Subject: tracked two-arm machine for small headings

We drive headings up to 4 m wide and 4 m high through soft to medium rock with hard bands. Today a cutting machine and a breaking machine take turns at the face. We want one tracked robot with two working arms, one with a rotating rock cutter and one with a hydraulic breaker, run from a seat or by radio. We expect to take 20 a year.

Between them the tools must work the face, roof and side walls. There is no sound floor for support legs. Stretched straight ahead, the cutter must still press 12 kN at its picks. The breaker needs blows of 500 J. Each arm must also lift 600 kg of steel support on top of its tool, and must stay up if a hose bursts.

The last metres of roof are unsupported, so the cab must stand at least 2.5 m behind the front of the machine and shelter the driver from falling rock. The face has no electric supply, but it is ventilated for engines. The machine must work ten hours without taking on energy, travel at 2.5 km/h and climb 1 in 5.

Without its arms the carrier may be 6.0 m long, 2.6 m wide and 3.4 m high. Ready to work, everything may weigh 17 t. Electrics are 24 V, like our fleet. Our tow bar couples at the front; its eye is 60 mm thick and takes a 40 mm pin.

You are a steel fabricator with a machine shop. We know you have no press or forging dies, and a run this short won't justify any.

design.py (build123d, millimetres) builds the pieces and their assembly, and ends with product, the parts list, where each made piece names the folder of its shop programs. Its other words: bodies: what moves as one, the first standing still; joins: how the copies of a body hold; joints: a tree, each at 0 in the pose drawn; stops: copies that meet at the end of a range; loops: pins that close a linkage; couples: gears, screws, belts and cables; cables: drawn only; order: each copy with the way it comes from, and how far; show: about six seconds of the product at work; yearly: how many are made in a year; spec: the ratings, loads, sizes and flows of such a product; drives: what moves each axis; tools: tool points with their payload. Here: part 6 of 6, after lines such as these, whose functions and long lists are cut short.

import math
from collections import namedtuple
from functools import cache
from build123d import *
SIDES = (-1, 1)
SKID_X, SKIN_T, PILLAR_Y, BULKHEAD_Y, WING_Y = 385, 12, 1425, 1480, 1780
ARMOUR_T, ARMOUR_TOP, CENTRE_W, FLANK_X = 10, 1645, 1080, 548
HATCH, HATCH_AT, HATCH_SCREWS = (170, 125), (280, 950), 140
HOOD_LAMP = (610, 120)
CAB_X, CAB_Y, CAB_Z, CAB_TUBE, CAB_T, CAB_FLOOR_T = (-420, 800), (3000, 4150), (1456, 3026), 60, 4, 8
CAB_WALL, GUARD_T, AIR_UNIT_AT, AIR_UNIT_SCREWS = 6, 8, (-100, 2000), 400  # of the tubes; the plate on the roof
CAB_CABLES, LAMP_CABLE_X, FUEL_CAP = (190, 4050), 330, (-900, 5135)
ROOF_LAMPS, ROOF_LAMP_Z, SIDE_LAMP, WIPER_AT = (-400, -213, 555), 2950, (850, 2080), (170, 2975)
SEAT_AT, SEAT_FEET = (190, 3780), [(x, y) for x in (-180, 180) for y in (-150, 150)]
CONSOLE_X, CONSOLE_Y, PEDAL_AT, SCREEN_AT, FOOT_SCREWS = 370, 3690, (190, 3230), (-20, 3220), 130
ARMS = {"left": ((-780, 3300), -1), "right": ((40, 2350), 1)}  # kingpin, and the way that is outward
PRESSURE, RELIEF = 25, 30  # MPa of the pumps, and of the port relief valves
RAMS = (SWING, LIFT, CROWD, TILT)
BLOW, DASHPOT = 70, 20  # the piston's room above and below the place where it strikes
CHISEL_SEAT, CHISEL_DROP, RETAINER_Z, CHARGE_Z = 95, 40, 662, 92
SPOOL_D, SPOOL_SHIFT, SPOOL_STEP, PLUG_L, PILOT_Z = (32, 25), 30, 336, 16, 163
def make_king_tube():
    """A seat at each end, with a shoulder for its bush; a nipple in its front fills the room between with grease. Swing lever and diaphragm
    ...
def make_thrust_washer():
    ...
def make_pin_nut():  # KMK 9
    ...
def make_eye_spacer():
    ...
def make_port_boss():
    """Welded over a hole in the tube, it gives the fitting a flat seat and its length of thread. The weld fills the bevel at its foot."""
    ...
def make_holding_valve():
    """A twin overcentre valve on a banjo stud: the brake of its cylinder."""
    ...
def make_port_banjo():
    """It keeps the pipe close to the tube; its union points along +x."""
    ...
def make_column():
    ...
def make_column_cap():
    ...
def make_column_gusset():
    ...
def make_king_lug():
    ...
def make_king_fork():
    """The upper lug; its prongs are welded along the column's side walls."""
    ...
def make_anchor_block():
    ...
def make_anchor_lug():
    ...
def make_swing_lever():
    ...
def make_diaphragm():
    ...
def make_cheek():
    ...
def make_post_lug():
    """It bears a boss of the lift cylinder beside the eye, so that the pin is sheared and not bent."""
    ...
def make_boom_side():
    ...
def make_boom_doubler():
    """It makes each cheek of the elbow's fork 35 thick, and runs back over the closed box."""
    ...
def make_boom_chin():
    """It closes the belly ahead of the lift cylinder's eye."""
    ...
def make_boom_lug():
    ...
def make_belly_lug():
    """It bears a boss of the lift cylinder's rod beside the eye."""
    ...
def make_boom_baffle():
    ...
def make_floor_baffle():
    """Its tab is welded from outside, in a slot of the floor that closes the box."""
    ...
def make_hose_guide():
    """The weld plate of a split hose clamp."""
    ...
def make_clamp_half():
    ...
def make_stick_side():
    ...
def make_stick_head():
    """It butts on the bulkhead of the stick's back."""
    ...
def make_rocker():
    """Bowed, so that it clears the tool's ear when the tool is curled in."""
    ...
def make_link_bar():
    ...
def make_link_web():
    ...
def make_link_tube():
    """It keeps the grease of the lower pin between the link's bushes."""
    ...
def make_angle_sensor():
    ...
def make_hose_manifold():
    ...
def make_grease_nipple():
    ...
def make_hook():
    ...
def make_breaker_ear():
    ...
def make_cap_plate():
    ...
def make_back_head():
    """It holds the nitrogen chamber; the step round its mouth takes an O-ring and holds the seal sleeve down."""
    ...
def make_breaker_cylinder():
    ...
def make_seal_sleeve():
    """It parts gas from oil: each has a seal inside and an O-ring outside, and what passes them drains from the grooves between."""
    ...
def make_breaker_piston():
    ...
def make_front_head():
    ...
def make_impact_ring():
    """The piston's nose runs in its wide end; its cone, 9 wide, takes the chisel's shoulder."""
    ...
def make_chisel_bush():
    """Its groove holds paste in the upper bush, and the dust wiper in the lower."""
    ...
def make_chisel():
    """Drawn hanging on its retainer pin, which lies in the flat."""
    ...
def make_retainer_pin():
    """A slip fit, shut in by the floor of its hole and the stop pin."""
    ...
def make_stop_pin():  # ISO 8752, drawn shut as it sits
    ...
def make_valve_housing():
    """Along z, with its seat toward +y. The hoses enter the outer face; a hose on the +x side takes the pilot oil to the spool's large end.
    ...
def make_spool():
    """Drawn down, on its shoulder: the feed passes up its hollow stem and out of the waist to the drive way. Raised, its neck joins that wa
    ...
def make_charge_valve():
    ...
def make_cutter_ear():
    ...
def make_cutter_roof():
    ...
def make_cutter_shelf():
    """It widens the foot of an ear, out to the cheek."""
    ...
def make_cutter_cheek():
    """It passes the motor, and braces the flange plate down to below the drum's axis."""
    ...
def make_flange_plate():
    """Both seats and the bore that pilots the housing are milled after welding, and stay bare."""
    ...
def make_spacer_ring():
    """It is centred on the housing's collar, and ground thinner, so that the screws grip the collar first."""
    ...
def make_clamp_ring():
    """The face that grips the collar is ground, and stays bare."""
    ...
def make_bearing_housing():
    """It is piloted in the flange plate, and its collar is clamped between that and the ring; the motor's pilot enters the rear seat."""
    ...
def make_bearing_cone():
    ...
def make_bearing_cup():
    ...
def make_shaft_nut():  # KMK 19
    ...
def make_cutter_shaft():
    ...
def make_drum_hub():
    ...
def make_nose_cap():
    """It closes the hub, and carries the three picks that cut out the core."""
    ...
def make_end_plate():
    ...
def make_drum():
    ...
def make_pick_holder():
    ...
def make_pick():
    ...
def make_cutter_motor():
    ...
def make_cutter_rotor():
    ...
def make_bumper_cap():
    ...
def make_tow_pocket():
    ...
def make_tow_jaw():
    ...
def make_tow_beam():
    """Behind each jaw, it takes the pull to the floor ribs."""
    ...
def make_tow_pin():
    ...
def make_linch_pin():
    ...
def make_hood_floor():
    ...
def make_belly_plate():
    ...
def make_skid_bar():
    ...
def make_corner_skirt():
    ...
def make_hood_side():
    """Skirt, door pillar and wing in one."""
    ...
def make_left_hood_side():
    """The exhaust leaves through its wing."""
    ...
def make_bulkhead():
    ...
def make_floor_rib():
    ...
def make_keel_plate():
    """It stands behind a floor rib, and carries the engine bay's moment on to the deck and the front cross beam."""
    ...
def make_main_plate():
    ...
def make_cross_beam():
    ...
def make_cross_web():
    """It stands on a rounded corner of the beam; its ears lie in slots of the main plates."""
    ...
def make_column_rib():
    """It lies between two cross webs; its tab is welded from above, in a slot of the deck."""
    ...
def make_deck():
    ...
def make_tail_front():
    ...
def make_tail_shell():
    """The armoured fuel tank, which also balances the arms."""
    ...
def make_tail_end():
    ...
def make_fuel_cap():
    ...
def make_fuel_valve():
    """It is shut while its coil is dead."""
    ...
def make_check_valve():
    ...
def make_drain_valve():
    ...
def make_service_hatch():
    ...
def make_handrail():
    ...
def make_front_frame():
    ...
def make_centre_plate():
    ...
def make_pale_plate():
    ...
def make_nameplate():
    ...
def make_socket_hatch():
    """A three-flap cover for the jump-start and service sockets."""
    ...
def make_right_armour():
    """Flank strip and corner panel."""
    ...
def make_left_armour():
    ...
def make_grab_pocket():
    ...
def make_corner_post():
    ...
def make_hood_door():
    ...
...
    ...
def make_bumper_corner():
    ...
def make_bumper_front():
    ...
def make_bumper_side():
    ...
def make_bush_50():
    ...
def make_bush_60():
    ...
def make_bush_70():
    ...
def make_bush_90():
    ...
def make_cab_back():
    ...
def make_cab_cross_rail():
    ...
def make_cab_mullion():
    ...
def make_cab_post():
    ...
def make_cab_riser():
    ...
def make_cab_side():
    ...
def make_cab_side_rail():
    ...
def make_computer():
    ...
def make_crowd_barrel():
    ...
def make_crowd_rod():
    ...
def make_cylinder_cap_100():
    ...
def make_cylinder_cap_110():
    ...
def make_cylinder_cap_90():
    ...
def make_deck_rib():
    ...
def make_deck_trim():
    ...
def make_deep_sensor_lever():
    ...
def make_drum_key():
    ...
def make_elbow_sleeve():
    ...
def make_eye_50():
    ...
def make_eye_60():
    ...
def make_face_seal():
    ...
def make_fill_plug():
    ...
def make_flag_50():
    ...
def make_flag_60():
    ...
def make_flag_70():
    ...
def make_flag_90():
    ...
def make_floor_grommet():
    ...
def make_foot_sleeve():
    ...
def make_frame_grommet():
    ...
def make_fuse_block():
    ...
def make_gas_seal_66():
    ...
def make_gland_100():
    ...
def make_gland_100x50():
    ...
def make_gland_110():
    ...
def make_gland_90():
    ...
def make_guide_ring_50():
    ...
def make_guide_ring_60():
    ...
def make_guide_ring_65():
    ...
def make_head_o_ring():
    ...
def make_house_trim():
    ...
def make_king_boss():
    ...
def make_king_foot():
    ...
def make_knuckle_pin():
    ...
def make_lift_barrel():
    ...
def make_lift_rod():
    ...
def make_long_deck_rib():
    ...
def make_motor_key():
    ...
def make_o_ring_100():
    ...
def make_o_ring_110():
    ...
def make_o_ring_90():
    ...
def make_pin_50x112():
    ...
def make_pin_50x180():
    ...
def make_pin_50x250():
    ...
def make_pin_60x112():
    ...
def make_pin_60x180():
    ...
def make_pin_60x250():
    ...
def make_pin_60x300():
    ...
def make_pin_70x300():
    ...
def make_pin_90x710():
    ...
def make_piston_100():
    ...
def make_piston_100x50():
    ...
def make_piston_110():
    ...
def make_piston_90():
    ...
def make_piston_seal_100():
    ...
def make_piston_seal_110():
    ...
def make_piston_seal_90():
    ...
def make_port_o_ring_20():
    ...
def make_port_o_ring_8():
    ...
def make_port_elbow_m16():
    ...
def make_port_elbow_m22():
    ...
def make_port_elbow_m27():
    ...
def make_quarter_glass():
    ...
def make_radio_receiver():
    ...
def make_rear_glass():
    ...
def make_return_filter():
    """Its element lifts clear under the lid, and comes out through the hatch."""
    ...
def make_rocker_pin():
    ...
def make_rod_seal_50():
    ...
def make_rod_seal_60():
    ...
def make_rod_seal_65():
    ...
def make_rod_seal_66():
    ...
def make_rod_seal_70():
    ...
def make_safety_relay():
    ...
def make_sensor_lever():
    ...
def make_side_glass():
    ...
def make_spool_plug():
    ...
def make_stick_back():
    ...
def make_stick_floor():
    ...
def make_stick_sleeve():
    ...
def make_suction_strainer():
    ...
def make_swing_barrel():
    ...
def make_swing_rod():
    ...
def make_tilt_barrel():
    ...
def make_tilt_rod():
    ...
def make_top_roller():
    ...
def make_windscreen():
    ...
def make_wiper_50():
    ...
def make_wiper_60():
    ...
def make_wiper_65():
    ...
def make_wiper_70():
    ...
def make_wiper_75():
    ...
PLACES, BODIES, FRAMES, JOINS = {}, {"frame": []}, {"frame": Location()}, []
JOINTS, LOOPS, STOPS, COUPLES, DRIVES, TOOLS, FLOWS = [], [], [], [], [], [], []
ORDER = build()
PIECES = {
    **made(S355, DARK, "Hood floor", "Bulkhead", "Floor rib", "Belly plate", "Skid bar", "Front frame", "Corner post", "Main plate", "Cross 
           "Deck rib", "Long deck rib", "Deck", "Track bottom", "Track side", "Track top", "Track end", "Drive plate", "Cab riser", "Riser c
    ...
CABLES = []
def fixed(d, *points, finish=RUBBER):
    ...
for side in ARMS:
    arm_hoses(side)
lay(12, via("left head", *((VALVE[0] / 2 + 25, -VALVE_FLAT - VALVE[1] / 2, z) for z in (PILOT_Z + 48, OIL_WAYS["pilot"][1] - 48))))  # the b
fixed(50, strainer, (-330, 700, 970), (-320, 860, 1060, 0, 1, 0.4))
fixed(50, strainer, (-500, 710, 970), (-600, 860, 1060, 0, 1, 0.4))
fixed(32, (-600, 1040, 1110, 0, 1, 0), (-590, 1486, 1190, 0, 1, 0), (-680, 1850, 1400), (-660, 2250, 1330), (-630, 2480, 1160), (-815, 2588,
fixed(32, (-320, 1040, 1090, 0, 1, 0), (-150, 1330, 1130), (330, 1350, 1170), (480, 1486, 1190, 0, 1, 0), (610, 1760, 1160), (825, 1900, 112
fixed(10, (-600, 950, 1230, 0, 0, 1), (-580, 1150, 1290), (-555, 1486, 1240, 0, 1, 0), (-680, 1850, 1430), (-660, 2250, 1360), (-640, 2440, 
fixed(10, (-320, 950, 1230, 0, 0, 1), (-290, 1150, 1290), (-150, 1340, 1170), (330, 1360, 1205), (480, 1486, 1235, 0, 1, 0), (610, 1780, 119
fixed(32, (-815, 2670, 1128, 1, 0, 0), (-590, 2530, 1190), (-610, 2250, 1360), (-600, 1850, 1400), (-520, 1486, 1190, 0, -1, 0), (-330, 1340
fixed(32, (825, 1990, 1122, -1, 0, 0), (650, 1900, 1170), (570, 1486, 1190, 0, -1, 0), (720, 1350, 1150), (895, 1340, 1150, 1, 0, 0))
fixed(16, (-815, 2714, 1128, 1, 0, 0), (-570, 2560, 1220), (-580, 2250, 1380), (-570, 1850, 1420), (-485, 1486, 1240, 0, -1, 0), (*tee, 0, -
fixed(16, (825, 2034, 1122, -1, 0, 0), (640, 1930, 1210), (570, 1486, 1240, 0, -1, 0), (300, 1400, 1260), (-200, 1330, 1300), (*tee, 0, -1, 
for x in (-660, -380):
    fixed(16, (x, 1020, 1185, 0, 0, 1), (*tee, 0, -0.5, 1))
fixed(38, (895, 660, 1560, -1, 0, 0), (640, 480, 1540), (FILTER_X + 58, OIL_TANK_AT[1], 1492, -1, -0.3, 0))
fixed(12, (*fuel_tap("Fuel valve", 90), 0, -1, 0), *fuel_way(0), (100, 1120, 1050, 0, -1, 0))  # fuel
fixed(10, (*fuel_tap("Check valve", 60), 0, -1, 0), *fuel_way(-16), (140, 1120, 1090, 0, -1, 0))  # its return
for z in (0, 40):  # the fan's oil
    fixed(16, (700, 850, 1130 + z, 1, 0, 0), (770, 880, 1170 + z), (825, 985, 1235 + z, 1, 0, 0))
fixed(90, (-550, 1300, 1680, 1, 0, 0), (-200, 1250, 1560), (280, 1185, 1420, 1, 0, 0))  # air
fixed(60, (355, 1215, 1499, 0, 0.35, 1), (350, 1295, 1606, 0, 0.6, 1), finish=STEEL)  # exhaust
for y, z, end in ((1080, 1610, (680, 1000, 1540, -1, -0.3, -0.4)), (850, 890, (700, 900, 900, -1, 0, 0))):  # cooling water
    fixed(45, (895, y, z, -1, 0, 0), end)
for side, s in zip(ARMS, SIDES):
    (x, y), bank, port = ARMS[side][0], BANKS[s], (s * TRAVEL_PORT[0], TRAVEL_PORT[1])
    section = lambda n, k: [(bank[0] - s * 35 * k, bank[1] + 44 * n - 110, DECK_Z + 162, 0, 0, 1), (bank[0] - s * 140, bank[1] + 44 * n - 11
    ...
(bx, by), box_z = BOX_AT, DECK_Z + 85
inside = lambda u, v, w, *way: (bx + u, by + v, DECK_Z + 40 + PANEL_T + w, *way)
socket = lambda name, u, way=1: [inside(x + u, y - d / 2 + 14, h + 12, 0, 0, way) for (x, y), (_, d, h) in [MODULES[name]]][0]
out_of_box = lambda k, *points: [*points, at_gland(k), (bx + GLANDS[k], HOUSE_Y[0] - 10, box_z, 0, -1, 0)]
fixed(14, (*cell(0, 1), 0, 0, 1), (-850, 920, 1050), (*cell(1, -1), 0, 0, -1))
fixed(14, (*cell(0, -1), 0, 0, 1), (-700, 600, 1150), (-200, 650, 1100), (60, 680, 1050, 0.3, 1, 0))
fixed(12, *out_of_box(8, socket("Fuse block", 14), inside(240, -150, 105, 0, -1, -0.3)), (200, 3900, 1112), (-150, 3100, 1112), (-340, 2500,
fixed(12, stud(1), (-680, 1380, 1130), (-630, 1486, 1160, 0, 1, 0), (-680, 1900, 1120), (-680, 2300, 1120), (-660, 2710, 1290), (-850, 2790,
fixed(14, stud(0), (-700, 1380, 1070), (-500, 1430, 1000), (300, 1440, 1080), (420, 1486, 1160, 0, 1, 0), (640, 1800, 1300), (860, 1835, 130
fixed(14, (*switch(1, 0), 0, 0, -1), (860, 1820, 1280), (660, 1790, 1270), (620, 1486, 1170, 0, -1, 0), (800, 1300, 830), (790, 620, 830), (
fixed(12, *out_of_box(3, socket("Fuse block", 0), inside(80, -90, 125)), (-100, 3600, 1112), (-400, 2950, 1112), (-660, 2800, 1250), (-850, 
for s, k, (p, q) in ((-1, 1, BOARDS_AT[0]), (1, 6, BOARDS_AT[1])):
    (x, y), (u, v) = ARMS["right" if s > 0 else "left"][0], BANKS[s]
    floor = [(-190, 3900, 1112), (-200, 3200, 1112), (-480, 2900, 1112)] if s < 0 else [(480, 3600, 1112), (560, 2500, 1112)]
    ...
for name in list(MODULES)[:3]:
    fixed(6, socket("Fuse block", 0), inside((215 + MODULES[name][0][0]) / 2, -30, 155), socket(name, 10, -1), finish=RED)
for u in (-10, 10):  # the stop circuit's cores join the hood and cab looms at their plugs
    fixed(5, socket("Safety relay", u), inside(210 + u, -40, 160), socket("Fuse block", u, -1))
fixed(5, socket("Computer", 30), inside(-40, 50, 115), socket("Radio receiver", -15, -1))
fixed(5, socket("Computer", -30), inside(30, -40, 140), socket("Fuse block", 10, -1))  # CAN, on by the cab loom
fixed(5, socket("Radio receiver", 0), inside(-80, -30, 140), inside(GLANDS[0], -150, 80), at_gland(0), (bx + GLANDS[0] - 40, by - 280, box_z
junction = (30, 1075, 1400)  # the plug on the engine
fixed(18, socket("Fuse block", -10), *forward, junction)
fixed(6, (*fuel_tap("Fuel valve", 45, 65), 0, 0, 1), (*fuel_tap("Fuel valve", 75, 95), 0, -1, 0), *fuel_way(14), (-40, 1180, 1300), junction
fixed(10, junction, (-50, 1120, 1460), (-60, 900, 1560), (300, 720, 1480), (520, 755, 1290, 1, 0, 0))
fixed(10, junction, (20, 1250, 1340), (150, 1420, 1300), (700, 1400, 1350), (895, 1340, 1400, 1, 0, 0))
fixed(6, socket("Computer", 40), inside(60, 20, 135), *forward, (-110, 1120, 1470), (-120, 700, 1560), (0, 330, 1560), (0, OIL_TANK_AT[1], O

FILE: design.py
fixed(8, junction, (-60, 1120, 1460), (-110, 700, 1570), (100, 160, 1520), (200, 55, 1380), (HATCH_AT[0], 55, HATCH_AT[1] + 50), (HATCH_AT[0], ARMOUR_T - SKIN_T, HATCH_AT[1], 0, -1, 0))
for s in SIDES:
    fixed(8, junction, (-70, 1130, 1480), (-150 + 40 * s, 900, 1700), (s * 400, 400, 1680), (s * HOOD_LAMP[0], HOOD_LAMP[1] + 7, 1706, 0, -0.33, 0.94))
# The cab loom: levers with their stop buttons, pedals, screen, air unit, lamps and wiper
hatch = (*CAB_CABLES, CAB_Z[0] + 10)
fixed(16, *out_of_box(7, socket("Fuse block", 10), inside(150, -60, 132))[:-1], (185, 4220, box_z, 0, -1, 0), (*hatch, 0, 0, 1))
for ends in ([(-180, 3920, 1500), (-180, CONSOLE_Y + 105, 1560, 0, -1, 0)], [(560, 3920, 1500), (560, CONSOLE_Y + 105, 1560, 0, -1, 0)], [(-60, 3950, 1470), (-60, 3400, 1470), (70, 3230, 1490, 1, 0, 0)], [(-80, 3950, 1470), (-80, 3450, 1470), (SCREEN_AT[0], SCREEN_AT[1] + 22, 1520, 0, -1, 0)]):
    fixed(8, (*hatch, 0, 0, 1), (190 + 120 * (1 if ends[0][0] > 190 else -1), 4040, 1520), *ends)
for x in (SEAT_AT[0] - CONSOLE_X, SEAT_AT[0] + CONSOLE_X):
    fixed(6, (*hatch, 0, 0, 1), (190 + 120 * (1 if x > 190 else -1), 4040, 1520), (x, 3920, 1540), (x, CONSOLE_Y + 105, CAB_Z[0] + 140, 0, -1, 0), (x, CONSOLE_Y + 60, CAB_Z[0] + 220, 0, 0, 1), (x, CONSOLE_Y + 60, CAB_Z[0] + 515, 0, 0, 1))
fixed(6, (*hatch, 0, 0, 1), (0, 4080, 1800), (AIR_UNIT_AT[0], CAB_Y[1] - 16, AIR_UNIT_AT[1] - 30, 0, 1, 0))
eaves = (LAMP_CABLE_X, CAB_Y[0] - 18, ROOF_LAMP_Z - 10)
fixed(10, (*hatch, 0, 0, 1), (LAMP_CABLE_X, 4120, 1900), (LAMP_CABLE_X, 4120, 2800), (LAMP_CABLE_X, 3950, 2945), (LAMP_CABLE_X, 3100, eaves[2], 0, -1, 0), (*eaves, 0, -1, 0))
for x, z in (*((x, ROOF_LAMP_Z) for x in ROOF_LAMPS), WIPER_AT):
    fixed(6, eaves, ((x + eaves[0]) / 2, eaves[1], 2925), (x, CAB_Y[0] - 18, z))
fixed(6, eaves, (780, eaves[1], 2925), (830, 2990, 2860), (830, 3040, 2700), (830, 3040, 2200), (SIDE_LAMP[0], CAB_Y[0] + 21, SIDE_LAMP[1], 0, -1, 0.3))


def copies(name, piece):
    return [place * piece for place in PLACES[name]]


if __name__ == "__main__":
    assembly = Compound(children=[
        *copies("Hood floor", make_hood_floor()),  # Hood floor
        *copies("Tow pocket", make_tow_pocket()),  # Tow pocket
        *copies("Tow jaw", make_tow_jaw()),  # Tow jaw
        *copies("Bumper front", make_bumper_front()),  # Bumper front
        *copies("Bumper corner", make_bumper_corner()),  # Bumper corner
        *copies("Bumper side", make_bumper_side()),  # Bumper side
        *copies("Bumper cap", make_bumper_cap()),  # Bumper cap
        *copies("Bulkhead", make_bulkhead()),  # Bulkhead
        *copies("Floor rib", make_floor_rib()),  # Floor rib
        *copies("Tow beam", make_tow_beam()),  # Tow beam
        *copies("Belly plate", make_belly_plate()),  # Belly plate
        *copies("Skid bar", make_skid_bar()),  # Skid bar
        *copies("Left hood side", make_left_hood_side()),  # Left hood side
        *copies("Door stop", make_door_stop()),  # Door stop
        *copies("Corner skirt", make_corner_skirt()),  # Corner skirt
        *copies("Hood side", make_hood_side()),  # Hood side
        *copies("Front frame", make_front_frame()),  # Front frame
        *copies("Corner post", make_corner_post()),  # Corner post
        *copies("Main plate", make_main_plate()),  # Main plate
        *copies("Cross beam", make_cross_beam()),  # Cross beam
        *copies("Cross web", make_cross_web()),  # Cross web
        *copies("Keel plate", make_keel_plate()),  # Keel plate
        *copies("Column rib", make_column_rib()),  # Column rib
        *copies("Deck rib", make_deck_rib()),  # Deck rib
        *copies("Long deck rib", make_long_deck_rib()),  # Long deck rib
        *copies("Deck", make_deck()),  # Deck
        *copies("Track bottom", make_track_bottom()),  # Track bottom
        *copies("Track side", make_track_side()),  # Track side
        *copies("Adjuster stop", make_adjuster_stop()),  # Adjuster stop
        *copies("Track top", make_track_top()),  # Track top
        *copies("Track end", make_track_end()),  # Track end
        *copies("Drive plate", make_drive_plate()),  # Drive plate
        *copies("Drive strap", make_drive_strap()),  # Drive strap
        *copies("Track step", make_track_step()),  # Track step
        *copies("Column", make_column()),  # Column
        *copies("Column cap", make_column_cap()),  # Column cap
        *copies("Column gusset", make_column_gusset()),  # Column gusset
        *copies("King lug", make_king_lug()),  # King lug
        *copies("King fork", make_king_fork()),  # King fork
        *copies("King foot", make_king_foot()),  # King foot
        *copies("King boss", make_king_boss()),  # King boss
        *copies("Anchor block", make_anchor_block()),  # Anchor block
        *copies("Anchor lug", make_anchor_lug()),  # Anchor lug
        *copies("Cab riser", make_cab_riser()),  # Cab riser
        *copies("Riser cap", make_riser_cap()),  # Riser cap
        *copies("House side", make_house_side()),  # House side
        *copies("House front", make_house_front()),  # House front
        *copies("Weld nut", make_weld_nut()),  # Weld nut
        *copies("House back", make_house_back()),  # House back
        *copies("Tail shell", make_tail_shell()),  # Tail shell
        *copies("Tail front", make_tail_front()),  # Tail front
        *copies("Tail end", make_tail_end()),  # Tail end
        *copies("Fuel cap", make_fuel_cap()),  # Fuel cap
        *copies("Handrail", make_handrail()),  # Handrail
        *copies("Fuel valve", make_fuel_valve()),  # Fuel valve
        *copies("Check valve", make_check_valve()),  # Check valve
        *copies("Drain valve", make_drain_valve()),  # Drain valve
        *copies("Bulkhead trim", make_bulkhead_trim()),  # Bulkhead trim
        *copies("Deck trim", make_deck_trim()),  # Deck trim
        *copies("House trim", make_house_trim()),  # House trim
        *copies("Frame grommet", make_frame_grommet()),  # Frame grommet
        *copies("Drive case", make_drive_case()),  # Drive case
        *copies("Drive rotor", make_drive_rotor()),  # Drive rotor
        *copies("Drive hub", make_drive_hub()),  # Drive hub
        *copies("Bolt M16x60", make_bolt(16, 60)),  # Bolt M16x60
        *copies("Sprocket", make_sprocket()),  # Sprocket
        *copies("Cap screw M16x50", make_cap_screw(16, 50)),  # Cap screw M16x50
        *copies("Track adjuster", make_track_adjuster()),  # Track adjuster
        *copies("Recoil spring", make_recoil_spring()),  # Recoil spring
        *copies("Idler yoke", make_idler_yoke()),  # Idler yoke
        *copies("Idler", make_idler()),  # Idler
        *copies("Bolt M20x45", make_bolt(20, 45)),  # Bolt M20x45
        *copies("Hand cover", make_hand_cover()),  # Hand cover
        *copies("Bolt M10x20", make_bolt(10, 20)),  # Bolt M10x20
        *copies("Roller axle", make_roller_axle()),  # Roller axle
        *copies("Roller", make_roller()),  # Roller
        *copies("Cap screw M16x45", make_cap_screw(16, 45)),  # Cap screw M16x45
        *copies("Top roller stand", make_top_roller_stand()),  # Top roller stand
        *copies("Top roller", make_top_roller()),  # Top roller
        *copies("Bolt M16x40", make_bolt(16, 40)),  # Bolt M16x40
        *copies("Chain", make_chain()),  # Chain
        *copies("Oil tank front", make_oil_tank_front()),  # Oil tank front
        *copies("Oil tank back", make_oil_tank_back()),  # Oil tank back
        *copies("Oil tank end", make_oil_tank_end()),  # Oil tank end
        *copies("Tank pad", make_tank_pad()),  # Tank pad
        *copies("Return filter", make_return_filter()),  # Return filter
        *copies("Cap screw M8x20", make_cap_screw(8, 20)),  # Cap screw M8x20
        *copies("Suction strainer", make_suction_strainer()),  # Suction strainer
        *copies("Sensor pad", make_sensor_pad()),  # Sensor pad
        *copies("Level sensor", make_level_sensor()),  # Level sensor
        *copies("Bolt M12x20", make_bolt(12, 20)),  # Bolt M12x20
        *copies("Rubber mount", make_rubber_mount()),  # Rubber mount
        *copies("Engine", make_engine()),  # Engine
        *copies("Pump", make_pump()),  # Pump
        *copies("Bolt M12x40", make_bolt(12, 40)),  # Bolt M12x40
        *copies("Lock nut M16", make_lock_nut(16)),  # Lock nut M16
        *copies("Cooler", make_cooler()),  # Cooler
        *copies("Bolt M12x25", make_bolt(12, 25)),  # Bolt M12x25
        *copies("Battery", make_battery()),  # Battery
        *copies("Cap screw M8x25", make_cap_screw(8, 25)),  # Cap screw M8x25
        *copies("Terminal fuse", make_terminal_fuse()),  # Terminal fuse
        *copies("Air filter", make_air_filter()),  # Air filter
        *copies("Exhaust scrubber", make_exhaust_scrubber()),  # Exhaust scrubber
        *copies("Exhaust elbow", make_exhaust_elbow()),  # Exhaust elbow
        *copies("Tail pipe", make_tail_pipe()),  # Tail pipe
        *copies("Diffuser", make_diffuser()),  # Diffuser
        *copies("Hood door", make_hood_door()),  # Hood door
        *copies("Door handle", make_door_handle()),  # Door handle
        *copies("Latch body", make_latch_body()),  # Latch body
        *copies("Latch handle", make_latch_handle()),  # Latch handle
        *copies("Panel nut", make_panel_nut()),  # Panel nut
        *copies("Latch cam", make_latch_cam()),  # Latch cam
        *copies("Cap screw M6x10", make_cap_screw(6, 10)),  # Cap screw M6x10
        *copies("Frame leaf", make_frame_leaf()),  # Frame leaf
        *copies("Door leaf", make_door_leaf()),  # Door leaf
        *copies("Left armour", make_left_armour()),  # Left armour
        *copies("Grab pocket", make_grab_pocket()),  # Grab pocket
        *copies("Bolt M16x30", make_bolt(16, 30)),  # Bolt M16x30
        *copies("Right armour", make_right_armour()),  # Right armour
        *copies("Centre plate", make_centre_plate()),  # Centre plate
        *copies("Pale plate", make_pale_plate()),  # Pale plate
        *copies("Bolt M12x30", make_bolt(12, 30)),  # Bolt M12x30
        *copies("Nameplate", make_nameplate()),  # Nameplate
        *copies("Cap screw M8x16", make_cap_screw(8, 16)),  # Cap screw M8x16
        *copies("Socket hatch", make_socket_hatch()),  # Socket hatch
        *copies("Cap screw M8x12", make_cap_screw(8, 12)),  # Cap screw M8x12
        *copies("Lid", make_lid()),  # Lid
        *copies("Lid band", make_lid_band()),  # Lid band
        *copies("Lid facet", make_lid_facet()),  # Lid facet
        *copies("Hood lamp", make_hood_lamp()),  # Hood lamp
        *copies("Hood lens", make_hood_lens()),  # Hood lens
        *copies("Service hatch", make_service_hatch()),  # Service hatch
        *copies("Pre-cleaner", make_pre_cleaner()),  # Pre-cleaner
        *copies("Tow pin", make_tow_pin()),  # Tow pin
        *copies("Linch pin", make_linch_pin()),  # Linch pin
        *copies("Control box", make_control_box()),  # Control box
        *copies("Mounting panel", make_mounting_panel()),  # Mounting panel
        *copies("Computer", make_computer()),  # Computer
        *copies("Cap screw M5x8", make_cap_screw(5, 8)),  # Cap screw M5x8
        *copies("Radio receiver", make_radio_receiver()),  # Radio receiver
        *copies("Safety relay", make_safety_relay()),  # Safety relay
        *copies("Fuse block", make_fuse_block()),  # Fuse block
        *copies("Board pillar", make_board_pillar()),  # Board pillar
        *copies("Valve driver", make_valve_driver()),  # Valve driver
        *copies("Cap screw M3x6", make_cap_screw(3, 6)),  # Cap screw M3x6
        *copies("Cap screw M6x12", make_cap_screw(6, 12)),  # Cap screw M6x12
        *copies("Control box lid", make_control_box_lid()),  # Control box lid
        *copies("Cap screw M8x35", make_cap_screw(8, 35)),  # Cap screw M8x35
        *copies("House cover", make_house_cover()),  # House cover
        *copies("House cover end", make_house_cover_end()),  # House cover end
        *copies("Aerial", make_aerial()),  # Aerial
        *copies("Swing barrel", make_swing_barrel()),  # Swing barrel
        *copies("Cylinder cap 90", make_cylinder_cap_90()),  # Cylinder cap 90
        *copies("Eye 50", make_eye_50()),  # Eye 50
        *copies("Port boss", make_port_boss()),  # Port boss
        *copies("Bush 50", make_bush_50()),  # Bush 50
        *copies("Swing rod", make_swing_rod()),  # Swing rod
        *copies("Gland 90", make_gland_90()),  # Gland 90
        *copies("Wiper 50", make_wiper_50()),  # Wiper 50
        *copies("Rod seal 50", make_rod_seal_50()),  # Rod seal 50
        *copies("Guide ring 50", make_guide_ring_50()),  # Guide ring 50
        *copies("Backup ring 90", make_backup_ring_90()),  # Backup ring 90
        *copies("O-ring 90", make_o_ring_90()),  # O-ring 90
        *copies("Piston 90", make_piston_90()),  # Piston 90
        *copies("Piston seal 90", make_piston_seal_90()),  # Piston seal 90
        *copies("Holding valve", make_holding_valve()),  # Holding valve
        *copies("Port banjo", make_port_banjo()),  # Port banjo
        *copies("Thrust washer", make_thrust_washer()),  # Thrust washer
        *copies("King tube", make_king_tube()),  # King tube
        *copies("Swing lever", make_swing_lever()),  # Swing lever
        *copies("Boss 50x25", make_boss_50x25()),  # Boss 50x25
        *copies("Diaphragm", make_diaphragm()),  # Diaphragm
        *copies("Post lug", make_post_lug()),  # Post lug
        *copies("Cheek", make_cheek()),  # Cheek
        *copies("Boss 70x25", make_boss_70x25()),  # Boss 70x25
        *copies("Boss 60x119", make_boss_60x119()),  # Boss 60x119
        *copies("Grease nipple", make_grease_nipple()),  # Grease nipple
        *copies("Bush 90", make_bush_90()),  # Bush 90
        *copies("Pin 90x710", make_pin_90x710()),  # Pin 90x710
        *copies("Flag 90", make_flag_90()),  # Flag 90
        *copies("Bolt M10x25", make_bolt(10, 25)),  # Bolt M10x25
        *copies("Angle sensor", make_angle_sensor()),  # Angle sensor
        *copies("Deep sensor lever", make_deep_sensor_lever()),  # Deep sensor lever
        *copies("Pin 50x112", make_pin_50x112()),  # Pin 50x112
        *copies("Flag 50", make_flag_50()),  # Flag 50
        *copies("Hose manifold", make_hose_manifold()),  # Hose manifold
        *copies("Boom back", make_boom_back()),  # Boom back
        *copies("Boom side", make_boom_side()),  # Boom side
        *copies("Boom baffle", make_boom_baffle()),  # Boom baffle
        *copies("Floor baffle", make_floor_baffle()),  # Floor baffle
        *copies("Boom floor", make_boom_floor()),  # Boom floor
        *copies("Hose guide", make_hose_guide()),  # Hose guide
        *copies("Foot sleeve", make_foot_sleeve()),  # Foot sleeve
        *copies("Boom doubler", make_boom_doubler()),  # Boom doubler
        *copies("Boss 70x50", make_boss_70x50()),  # Boss 70x50
        *copies("Boom chin", make_boom_chin()),  # Boom chin
        *copies("Belly lug", make_belly_lug()),  # Belly lug
        *copies("Boss 60x94", make_boss_60x94()),  # Boss 60x94
        *copies("Boom lug", make_boom_lug()),  # Boom lug
        *copies("Boss 60x25", make_boss_60x25()),  # Boss 60x25
        *copies("Bush 70", make_bush_70()),  # Bush 70
        *copies("Clamp half", make_clamp_half()),  # Clamp half
        *copies("Bolt M8x60", make_bolt(8, 60)),  # Bolt M8x60
        *copies("Pin 70x300", make_pin_70x300()),  # Pin 70x300
        *copies("Flag 70", make_flag_70()),  # Flag 70
        *copies("Sensor lever", make_sensor_lever()),  # Sensor lever
        *copies("Lift barrel", make_lift_barrel()),  # Lift barrel
        *copies("Cylinder cap 110", make_cylinder_cap_110()),  # Cylinder cap 110
        *copies("Eye 60", make_eye_60()),  # Eye 60
        *copies("Bush 60", make_bush_60()),  # Bush 60
        *copies("Lift rod", make_lift_rod()),  # Lift rod
        *copies("Gland 110", make_gland_110()),  # Gland 110
        *copies("Wiper 65", make_wiper_65()),  # Wiper 65
        *copies("Rod seal 65", make_rod_seal_65()),  # Rod seal 65
        *copies("Guide ring 65", make_guide_ring_65()),  # Guide ring 65
        *copies("Backup ring 110", make_backup_ring_110()),  # Backup ring 110
        *copies("O-ring 110", make_o_ring_110()),  # O-ring 110
        *copies("Piston 110", make_piston_110()),  # Piston 110
        *copies("Piston seal 110", make_piston_seal_110()),  # Piston seal 110
        *copies("Pin 60x300", make_pin_60x300()),  # Pin 60x300
        *copies("Flag 60", make_flag_60()),  # Flag 60
        *copies("Pin 60x250", make_pin_60x250()),  # Pin 60x250
        *copies("Stick back", make_stick_back()),  # Stick back
        *copies("Stick side", make_stick_side()),  # Stick side
        *copies("Stick floor", make_stick_floor()),  # Stick floor
        *copies("Stick head", make_stick_head()),  # Stick head
        *copies("Boss 60x59", make_boss_60x59()),  # Boss 60x59
        *copies("Boss 50x59", make_boss_50x59()),  # Boss 50x59
        *copies("Elbow sleeve", make_elbow_sleeve()),  # Elbow sleeve
        *copies("Stick sleeve", make_stick_sleeve()),  # Stick sleeve
        *copies("Crowd barrel", make_crowd_barrel()),  # Crowd barrel
        *copies("Cylinder cap 100", make_cylinder_cap_100()),  # Cylinder cap 100
        *copies("Crowd rod", make_crowd_rod()),  # Crowd rod
        *copies("Gland 100", make_gland_100()),  # Gland 100
        *copies("Wiper 60", make_wiper_60()),  # Wiper 60
        *copies("Rod seal 60", make_rod_seal_60()),  # Rod seal 60
        *copies("Guide ring 60", make_guide_ring_60()),  # Guide ring 60
        *copies("Backup ring 100", make_backup_ring_100()),  # Backup ring 100
        *copies("O-ring 100", make_o_ring_100()),  # O-ring 100
        *copies("Piston 100", make_piston_100()),  # Piston 100
        *copies("Piston seal 100", make_piston_seal_100()),  # Piston seal 100
        *copies("Pin 60x112", make_pin_60x112()),  # Pin 60x112
        *copies("Pin 60x180", make_pin_60x180()),  # Pin 60x180
        *copies("Rocker", make_rocker()),  # Rocker
        *copies("Rocker pin", make_rocker_pin()),  # Rocker pin
        *copies("Pin nut", make_pin_nut()),  # Pin nut
        *copies("Tilt barrel", make_tilt_barrel()),  # Tilt barrel
        *copies("Tilt rod", make_tilt_rod()),  # Tilt rod
        *copies("Gland 100x50", make_gland_100x50()),  # Gland 100x50
        *copies("Piston 100x50", make_piston_100x50()),  # Piston 100x50
        *copies("Pin 50x180", make_pin_50x180()),  # Pin 50x180
        *copies("Link web", make_link_web()),  # Link web
        *copies("Link tube", make_link_tube()),  # Link tube
        *copies("Link bar", make_link_bar()),  # Link bar
        *copies("Eye spacer", make_eye_spacer()),  # Eye spacer
        *copies("Knuckle pin", make_knuckle_pin()),  # Knuckle pin
        *copies("Flange plate", make_flange_plate()),  # Flange plate
        *copies("Cutter ear", make_cutter_ear()),  # Cutter ear
        *copies("Cutter roof", make_cutter_roof()),  # Cutter roof
        *copies("Cutter shelf", make_cutter_shelf()),  # Cutter shelf
        *copies("Cutter cheek", make_cutter_cheek()),  # Cutter cheek
        *copies("Hook", make_hook()),  # Hook
        *copies("Bearing housing", make_bearing_housing()),  # Bearing housing
        *copies("Cutter shaft", make_cutter_shaft()),  # Cutter shaft
        *copies("Motor key", make_motor_key()),  # Motor key
        *copies("Drum key", make_drum_key()),  # Drum key
        *copies("Bearing cone", make_bearing_cone()),  # Bearing cone
        *copies("Bearing cup", make_bearing_cup()),  # Bearing cup
        *copies("Shaft nut", make_shaft_nut()),  # Shaft nut
        *copies("Face seal", make_face_seal()),  # Face seal
        *copies("Fill plug", make_fill_plug()),  # Fill plug
        *copies("Spacer ring", make_spacer_ring()),  # Spacer ring
        *copies("Clamp ring", make_clamp_ring()),  # Clamp ring
        *copies("Cutter motor", make_cutter_motor()),  # Cutter motor
        *copies("Cutter rotor", make_cutter_rotor()),  # Cutter rotor
        *copies("Cap screw M20x150", make_cap_screw(20, 150)),  # Cap screw M20x150
        *copies("Port elbow M27", make_port_elbow_m27()),  # Port elbow M27
        *copies("Drum", make_drum()),  # Drum
        *copies("Drum hub", make_drum_hub()),  # Drum hub
        *copies("Pick holder", make_pick_holder()),  # Pick holder
        *copies("Pick", make_pick()),  # Pick
        *copies("End plate", make_end_plate()),  # End plate
        *copies("Cap screw M12x35", make_cap_screw(12, 35)),  # Cap screw M12x35
        *copies("Nose cap", make_nose_cap()),  # Nose cap
        *copies("Cap screw M12x30", make_cap_screw(12, 30)),  # Cap screw M12x30
        *copies("Pin 50x250", make_pin_50x250()),  # Pin 50x250
        *copies("Cap plate", make_cap_plate()),  # Cap plate
        *copies("Breaker ear", make_breaker_ear()),  # Breaker ear
        *copies("Front head", make_front_head()),  # Front head
        *copies("Impact ring", make_impact_ring()),  # Impact ring
        *copies("Chisel bush", make_chisel_bush()),  # Chisel bush
        *copies("Wiper 75", make_wiper_75()),  # Wiper 75
        *copies("Chisel", make_chisel()),  # Chisel
        *copies("Retainer pin", make_retainer_pin()),  # Retainer pin
        *copies("Stop pin", make_stop_pin()),  # Stop pin
        *copies("Breaker cylinder", make_breaker_cylinder()),  # Breaker cylinder

        *copies("Rod seal 70", make_rod_seal_70()),  # Rod seal 70
        *copies("Wiper 70", make_wiper_70()),  # Wiper 70
        *copies("Breaker piston", make_breaker_piston()),  # Breaker piston
        *copies("Seal sleeve", make_seal_sleeve()),  # Seal sleeve
        *copies("Gas seal 66", make_gas_seal_66()),  # Gas seal 66
        *copies("Rod seal 66", make_rod_seal_66()),  # Rod seal 66
        *copies("Back head", make_back_head()),  # Back head
        *copies("Head O-ring", make_head_o_ring()),  # Head O-ring
        *copies("Tie rod", make_tie_rod()),  # Tie rod
        *copies("Nut M20", make_nut(20)),  # Nut M20
        *copies("Charge valve", make_charge_valve()),  # Charge valve
        *copies("Valve housing", make_valve_housing()),  # Valve housing
        *copies("Spool", make_spool()),  # Spool
        *copies("Spool plug", make_spool_plug()),  # Spool plug
        *copies("Port O-ring 20", make_port_o_ring_20()),  # Port O-ring 20
        *copies("Port O-ring 8", make_port_o_ring_8()),  # Port O-ring 8
        *copies("Cap screw M12x90", make_cap_screw(12, 90)),  # Cap screw M12x90
        *copies("Port elbow M16", make_port_elbow_m16()),  # Port elbow M16
        *copies("Port elbow M22", make_port_elbow_m22()),  # Port elbow M22
        *copies("Bolt M20x55", make_bolt(20, 55)),  # Bolt M20x55
        *copies("Valve bank", make_valve_bank()),  # Valve bank
        *copies("Valve cover", make_valve_cover()),  # Valve cover
        *copies("Valve cover end", make_valve_cover_end()),  # Valve cover end
        *copies("Isolator", make_isolator()),  # Isolator
        *copies("Stop button", make_stop_button()),  # Stop button
        *copies("Cab floor", make_cab_floor()),  # Cab floor
        *copies("Cab post", make_cab_post()),  # Cab post
        *copies("Cab sill", make_cab_sill()),  # Cab sill
        *copies("Cab cross rail", make_cab_cross_rail()),  # Cab cross rail
        *copies("Cab mullion", make_cab_mullion()),  # Cab mullion
        *copies("Cab side rail", make_cab_side_rail()),  # Cab side rail
        *copies("Cab side", make_cab_side()),  # Cab side
        *copies("Cab doorway", make_cab_doorway()),  # Cab doorway
        *copies("Cab front", make_cab_front()),  # Cab front
        *copies("Cab back", make_cab_back()),  # Cab back
        *copies("Cab roof", make_cab_roof()),  # Cab roof
        *copies("Roof guard", make_roof_guard()),  # Roof guard
        *copies("Lamp tab", make_lamp_tab()),  # Lamp tab
        *copies("Air unit", make_air_unit()),  # Air unit
        *copies("Lock nut M10", make_lock_nut(10)),  # Lock nut M10
        *copies("Floor grommet", make_floor_grommet()),  # Floor grommet
        *copies("Cable gland", make_cable_gland()),  # Cable gland
        *copies("Lever console", make_lever_console()),  # Lever console
        *copies("Monitor", make_monitor()),  # Monitor
        *copies("Pedals", make_pedals()),  # Pedals
        *copies("Seat", make_seat()),  # Seat
        *copies("Door seal", make_door_seal()),  # Door seal
        *copies("Cab door", make_cab_door()),  # Cab door
        *copies("Windscreen", make_windscreen()),  # Windscreen
        *copies("Quarter glass", make_quarter_glass()),  # Quarter glass
        *copies("Rear glass", make_rear_glass()),  # Rear glass
        *copies("Side glass", make_side_glass()),  # Side glass
        *copies("Round lamp", make_round_lamp()),  # Round lamp
        *copies("Round lens", make_round_lens()),  # Round lens
        *copies("Wiper", make_wiper()),  # Wiper
        *copies("Cab mount", make_cab_mount()),  # Cab mount
    ])

product = {
    "name": "Tracked dual-arm tunnel mining robot",
    "yearly": 20,
    "pieces": PIECES,
    "bodies": BODIES,
    "joins": JOINS,
    "joints": JOINTS,
    "stops": STOPS,
    "loops": LOOPS,
    "couples": COUPLES,
    "drives": DRIVES,
    "tools": TOOLS,
    "cables": CABLES,
    "order": ORDER,
    "show": [
        {"light": True, "move": {"left track": 60, "right track": 60, "left boom": 14, "right boom": 12, "cutter": 180}, "seconds": 1.2},
        {"move": {"left swing": 25, "left stick": 25, "left tool": 15, "right swing": -45, "right stick": -10, "right tool": -12, "cutter": 540}, "seconds": 1.8},
        {"move": {"hammer": -BLOW - DASHPOT, "chisel": -CHISEL_DROP, "spool": -SPOOL_SHIFT, "cutter": 690}, "seconds": 0.6},
        {"move": {"hammer": 0, "chisel": 0, "spool": 0, "cutter": 720}, "seconds": 0.2},
        {"move": {**{f"{side} {axis}": 0 for side in ARMS for axis in ("swing", "boom", "stick", "tool")}, "cutter": 1080}, "seconds": 2.2},
    ],
    "spec": {
        "grams": 15800000,
        "volts": 24,
        "flows": FLOWS,
        "loads": [{"in": f"{ram.name} barrel-{k}", "bar": 10 * PRESSURE} for ram in RAMS for k in (1, 2)],  # the cylinders of both arms take the pumps' full pressure
    },
}
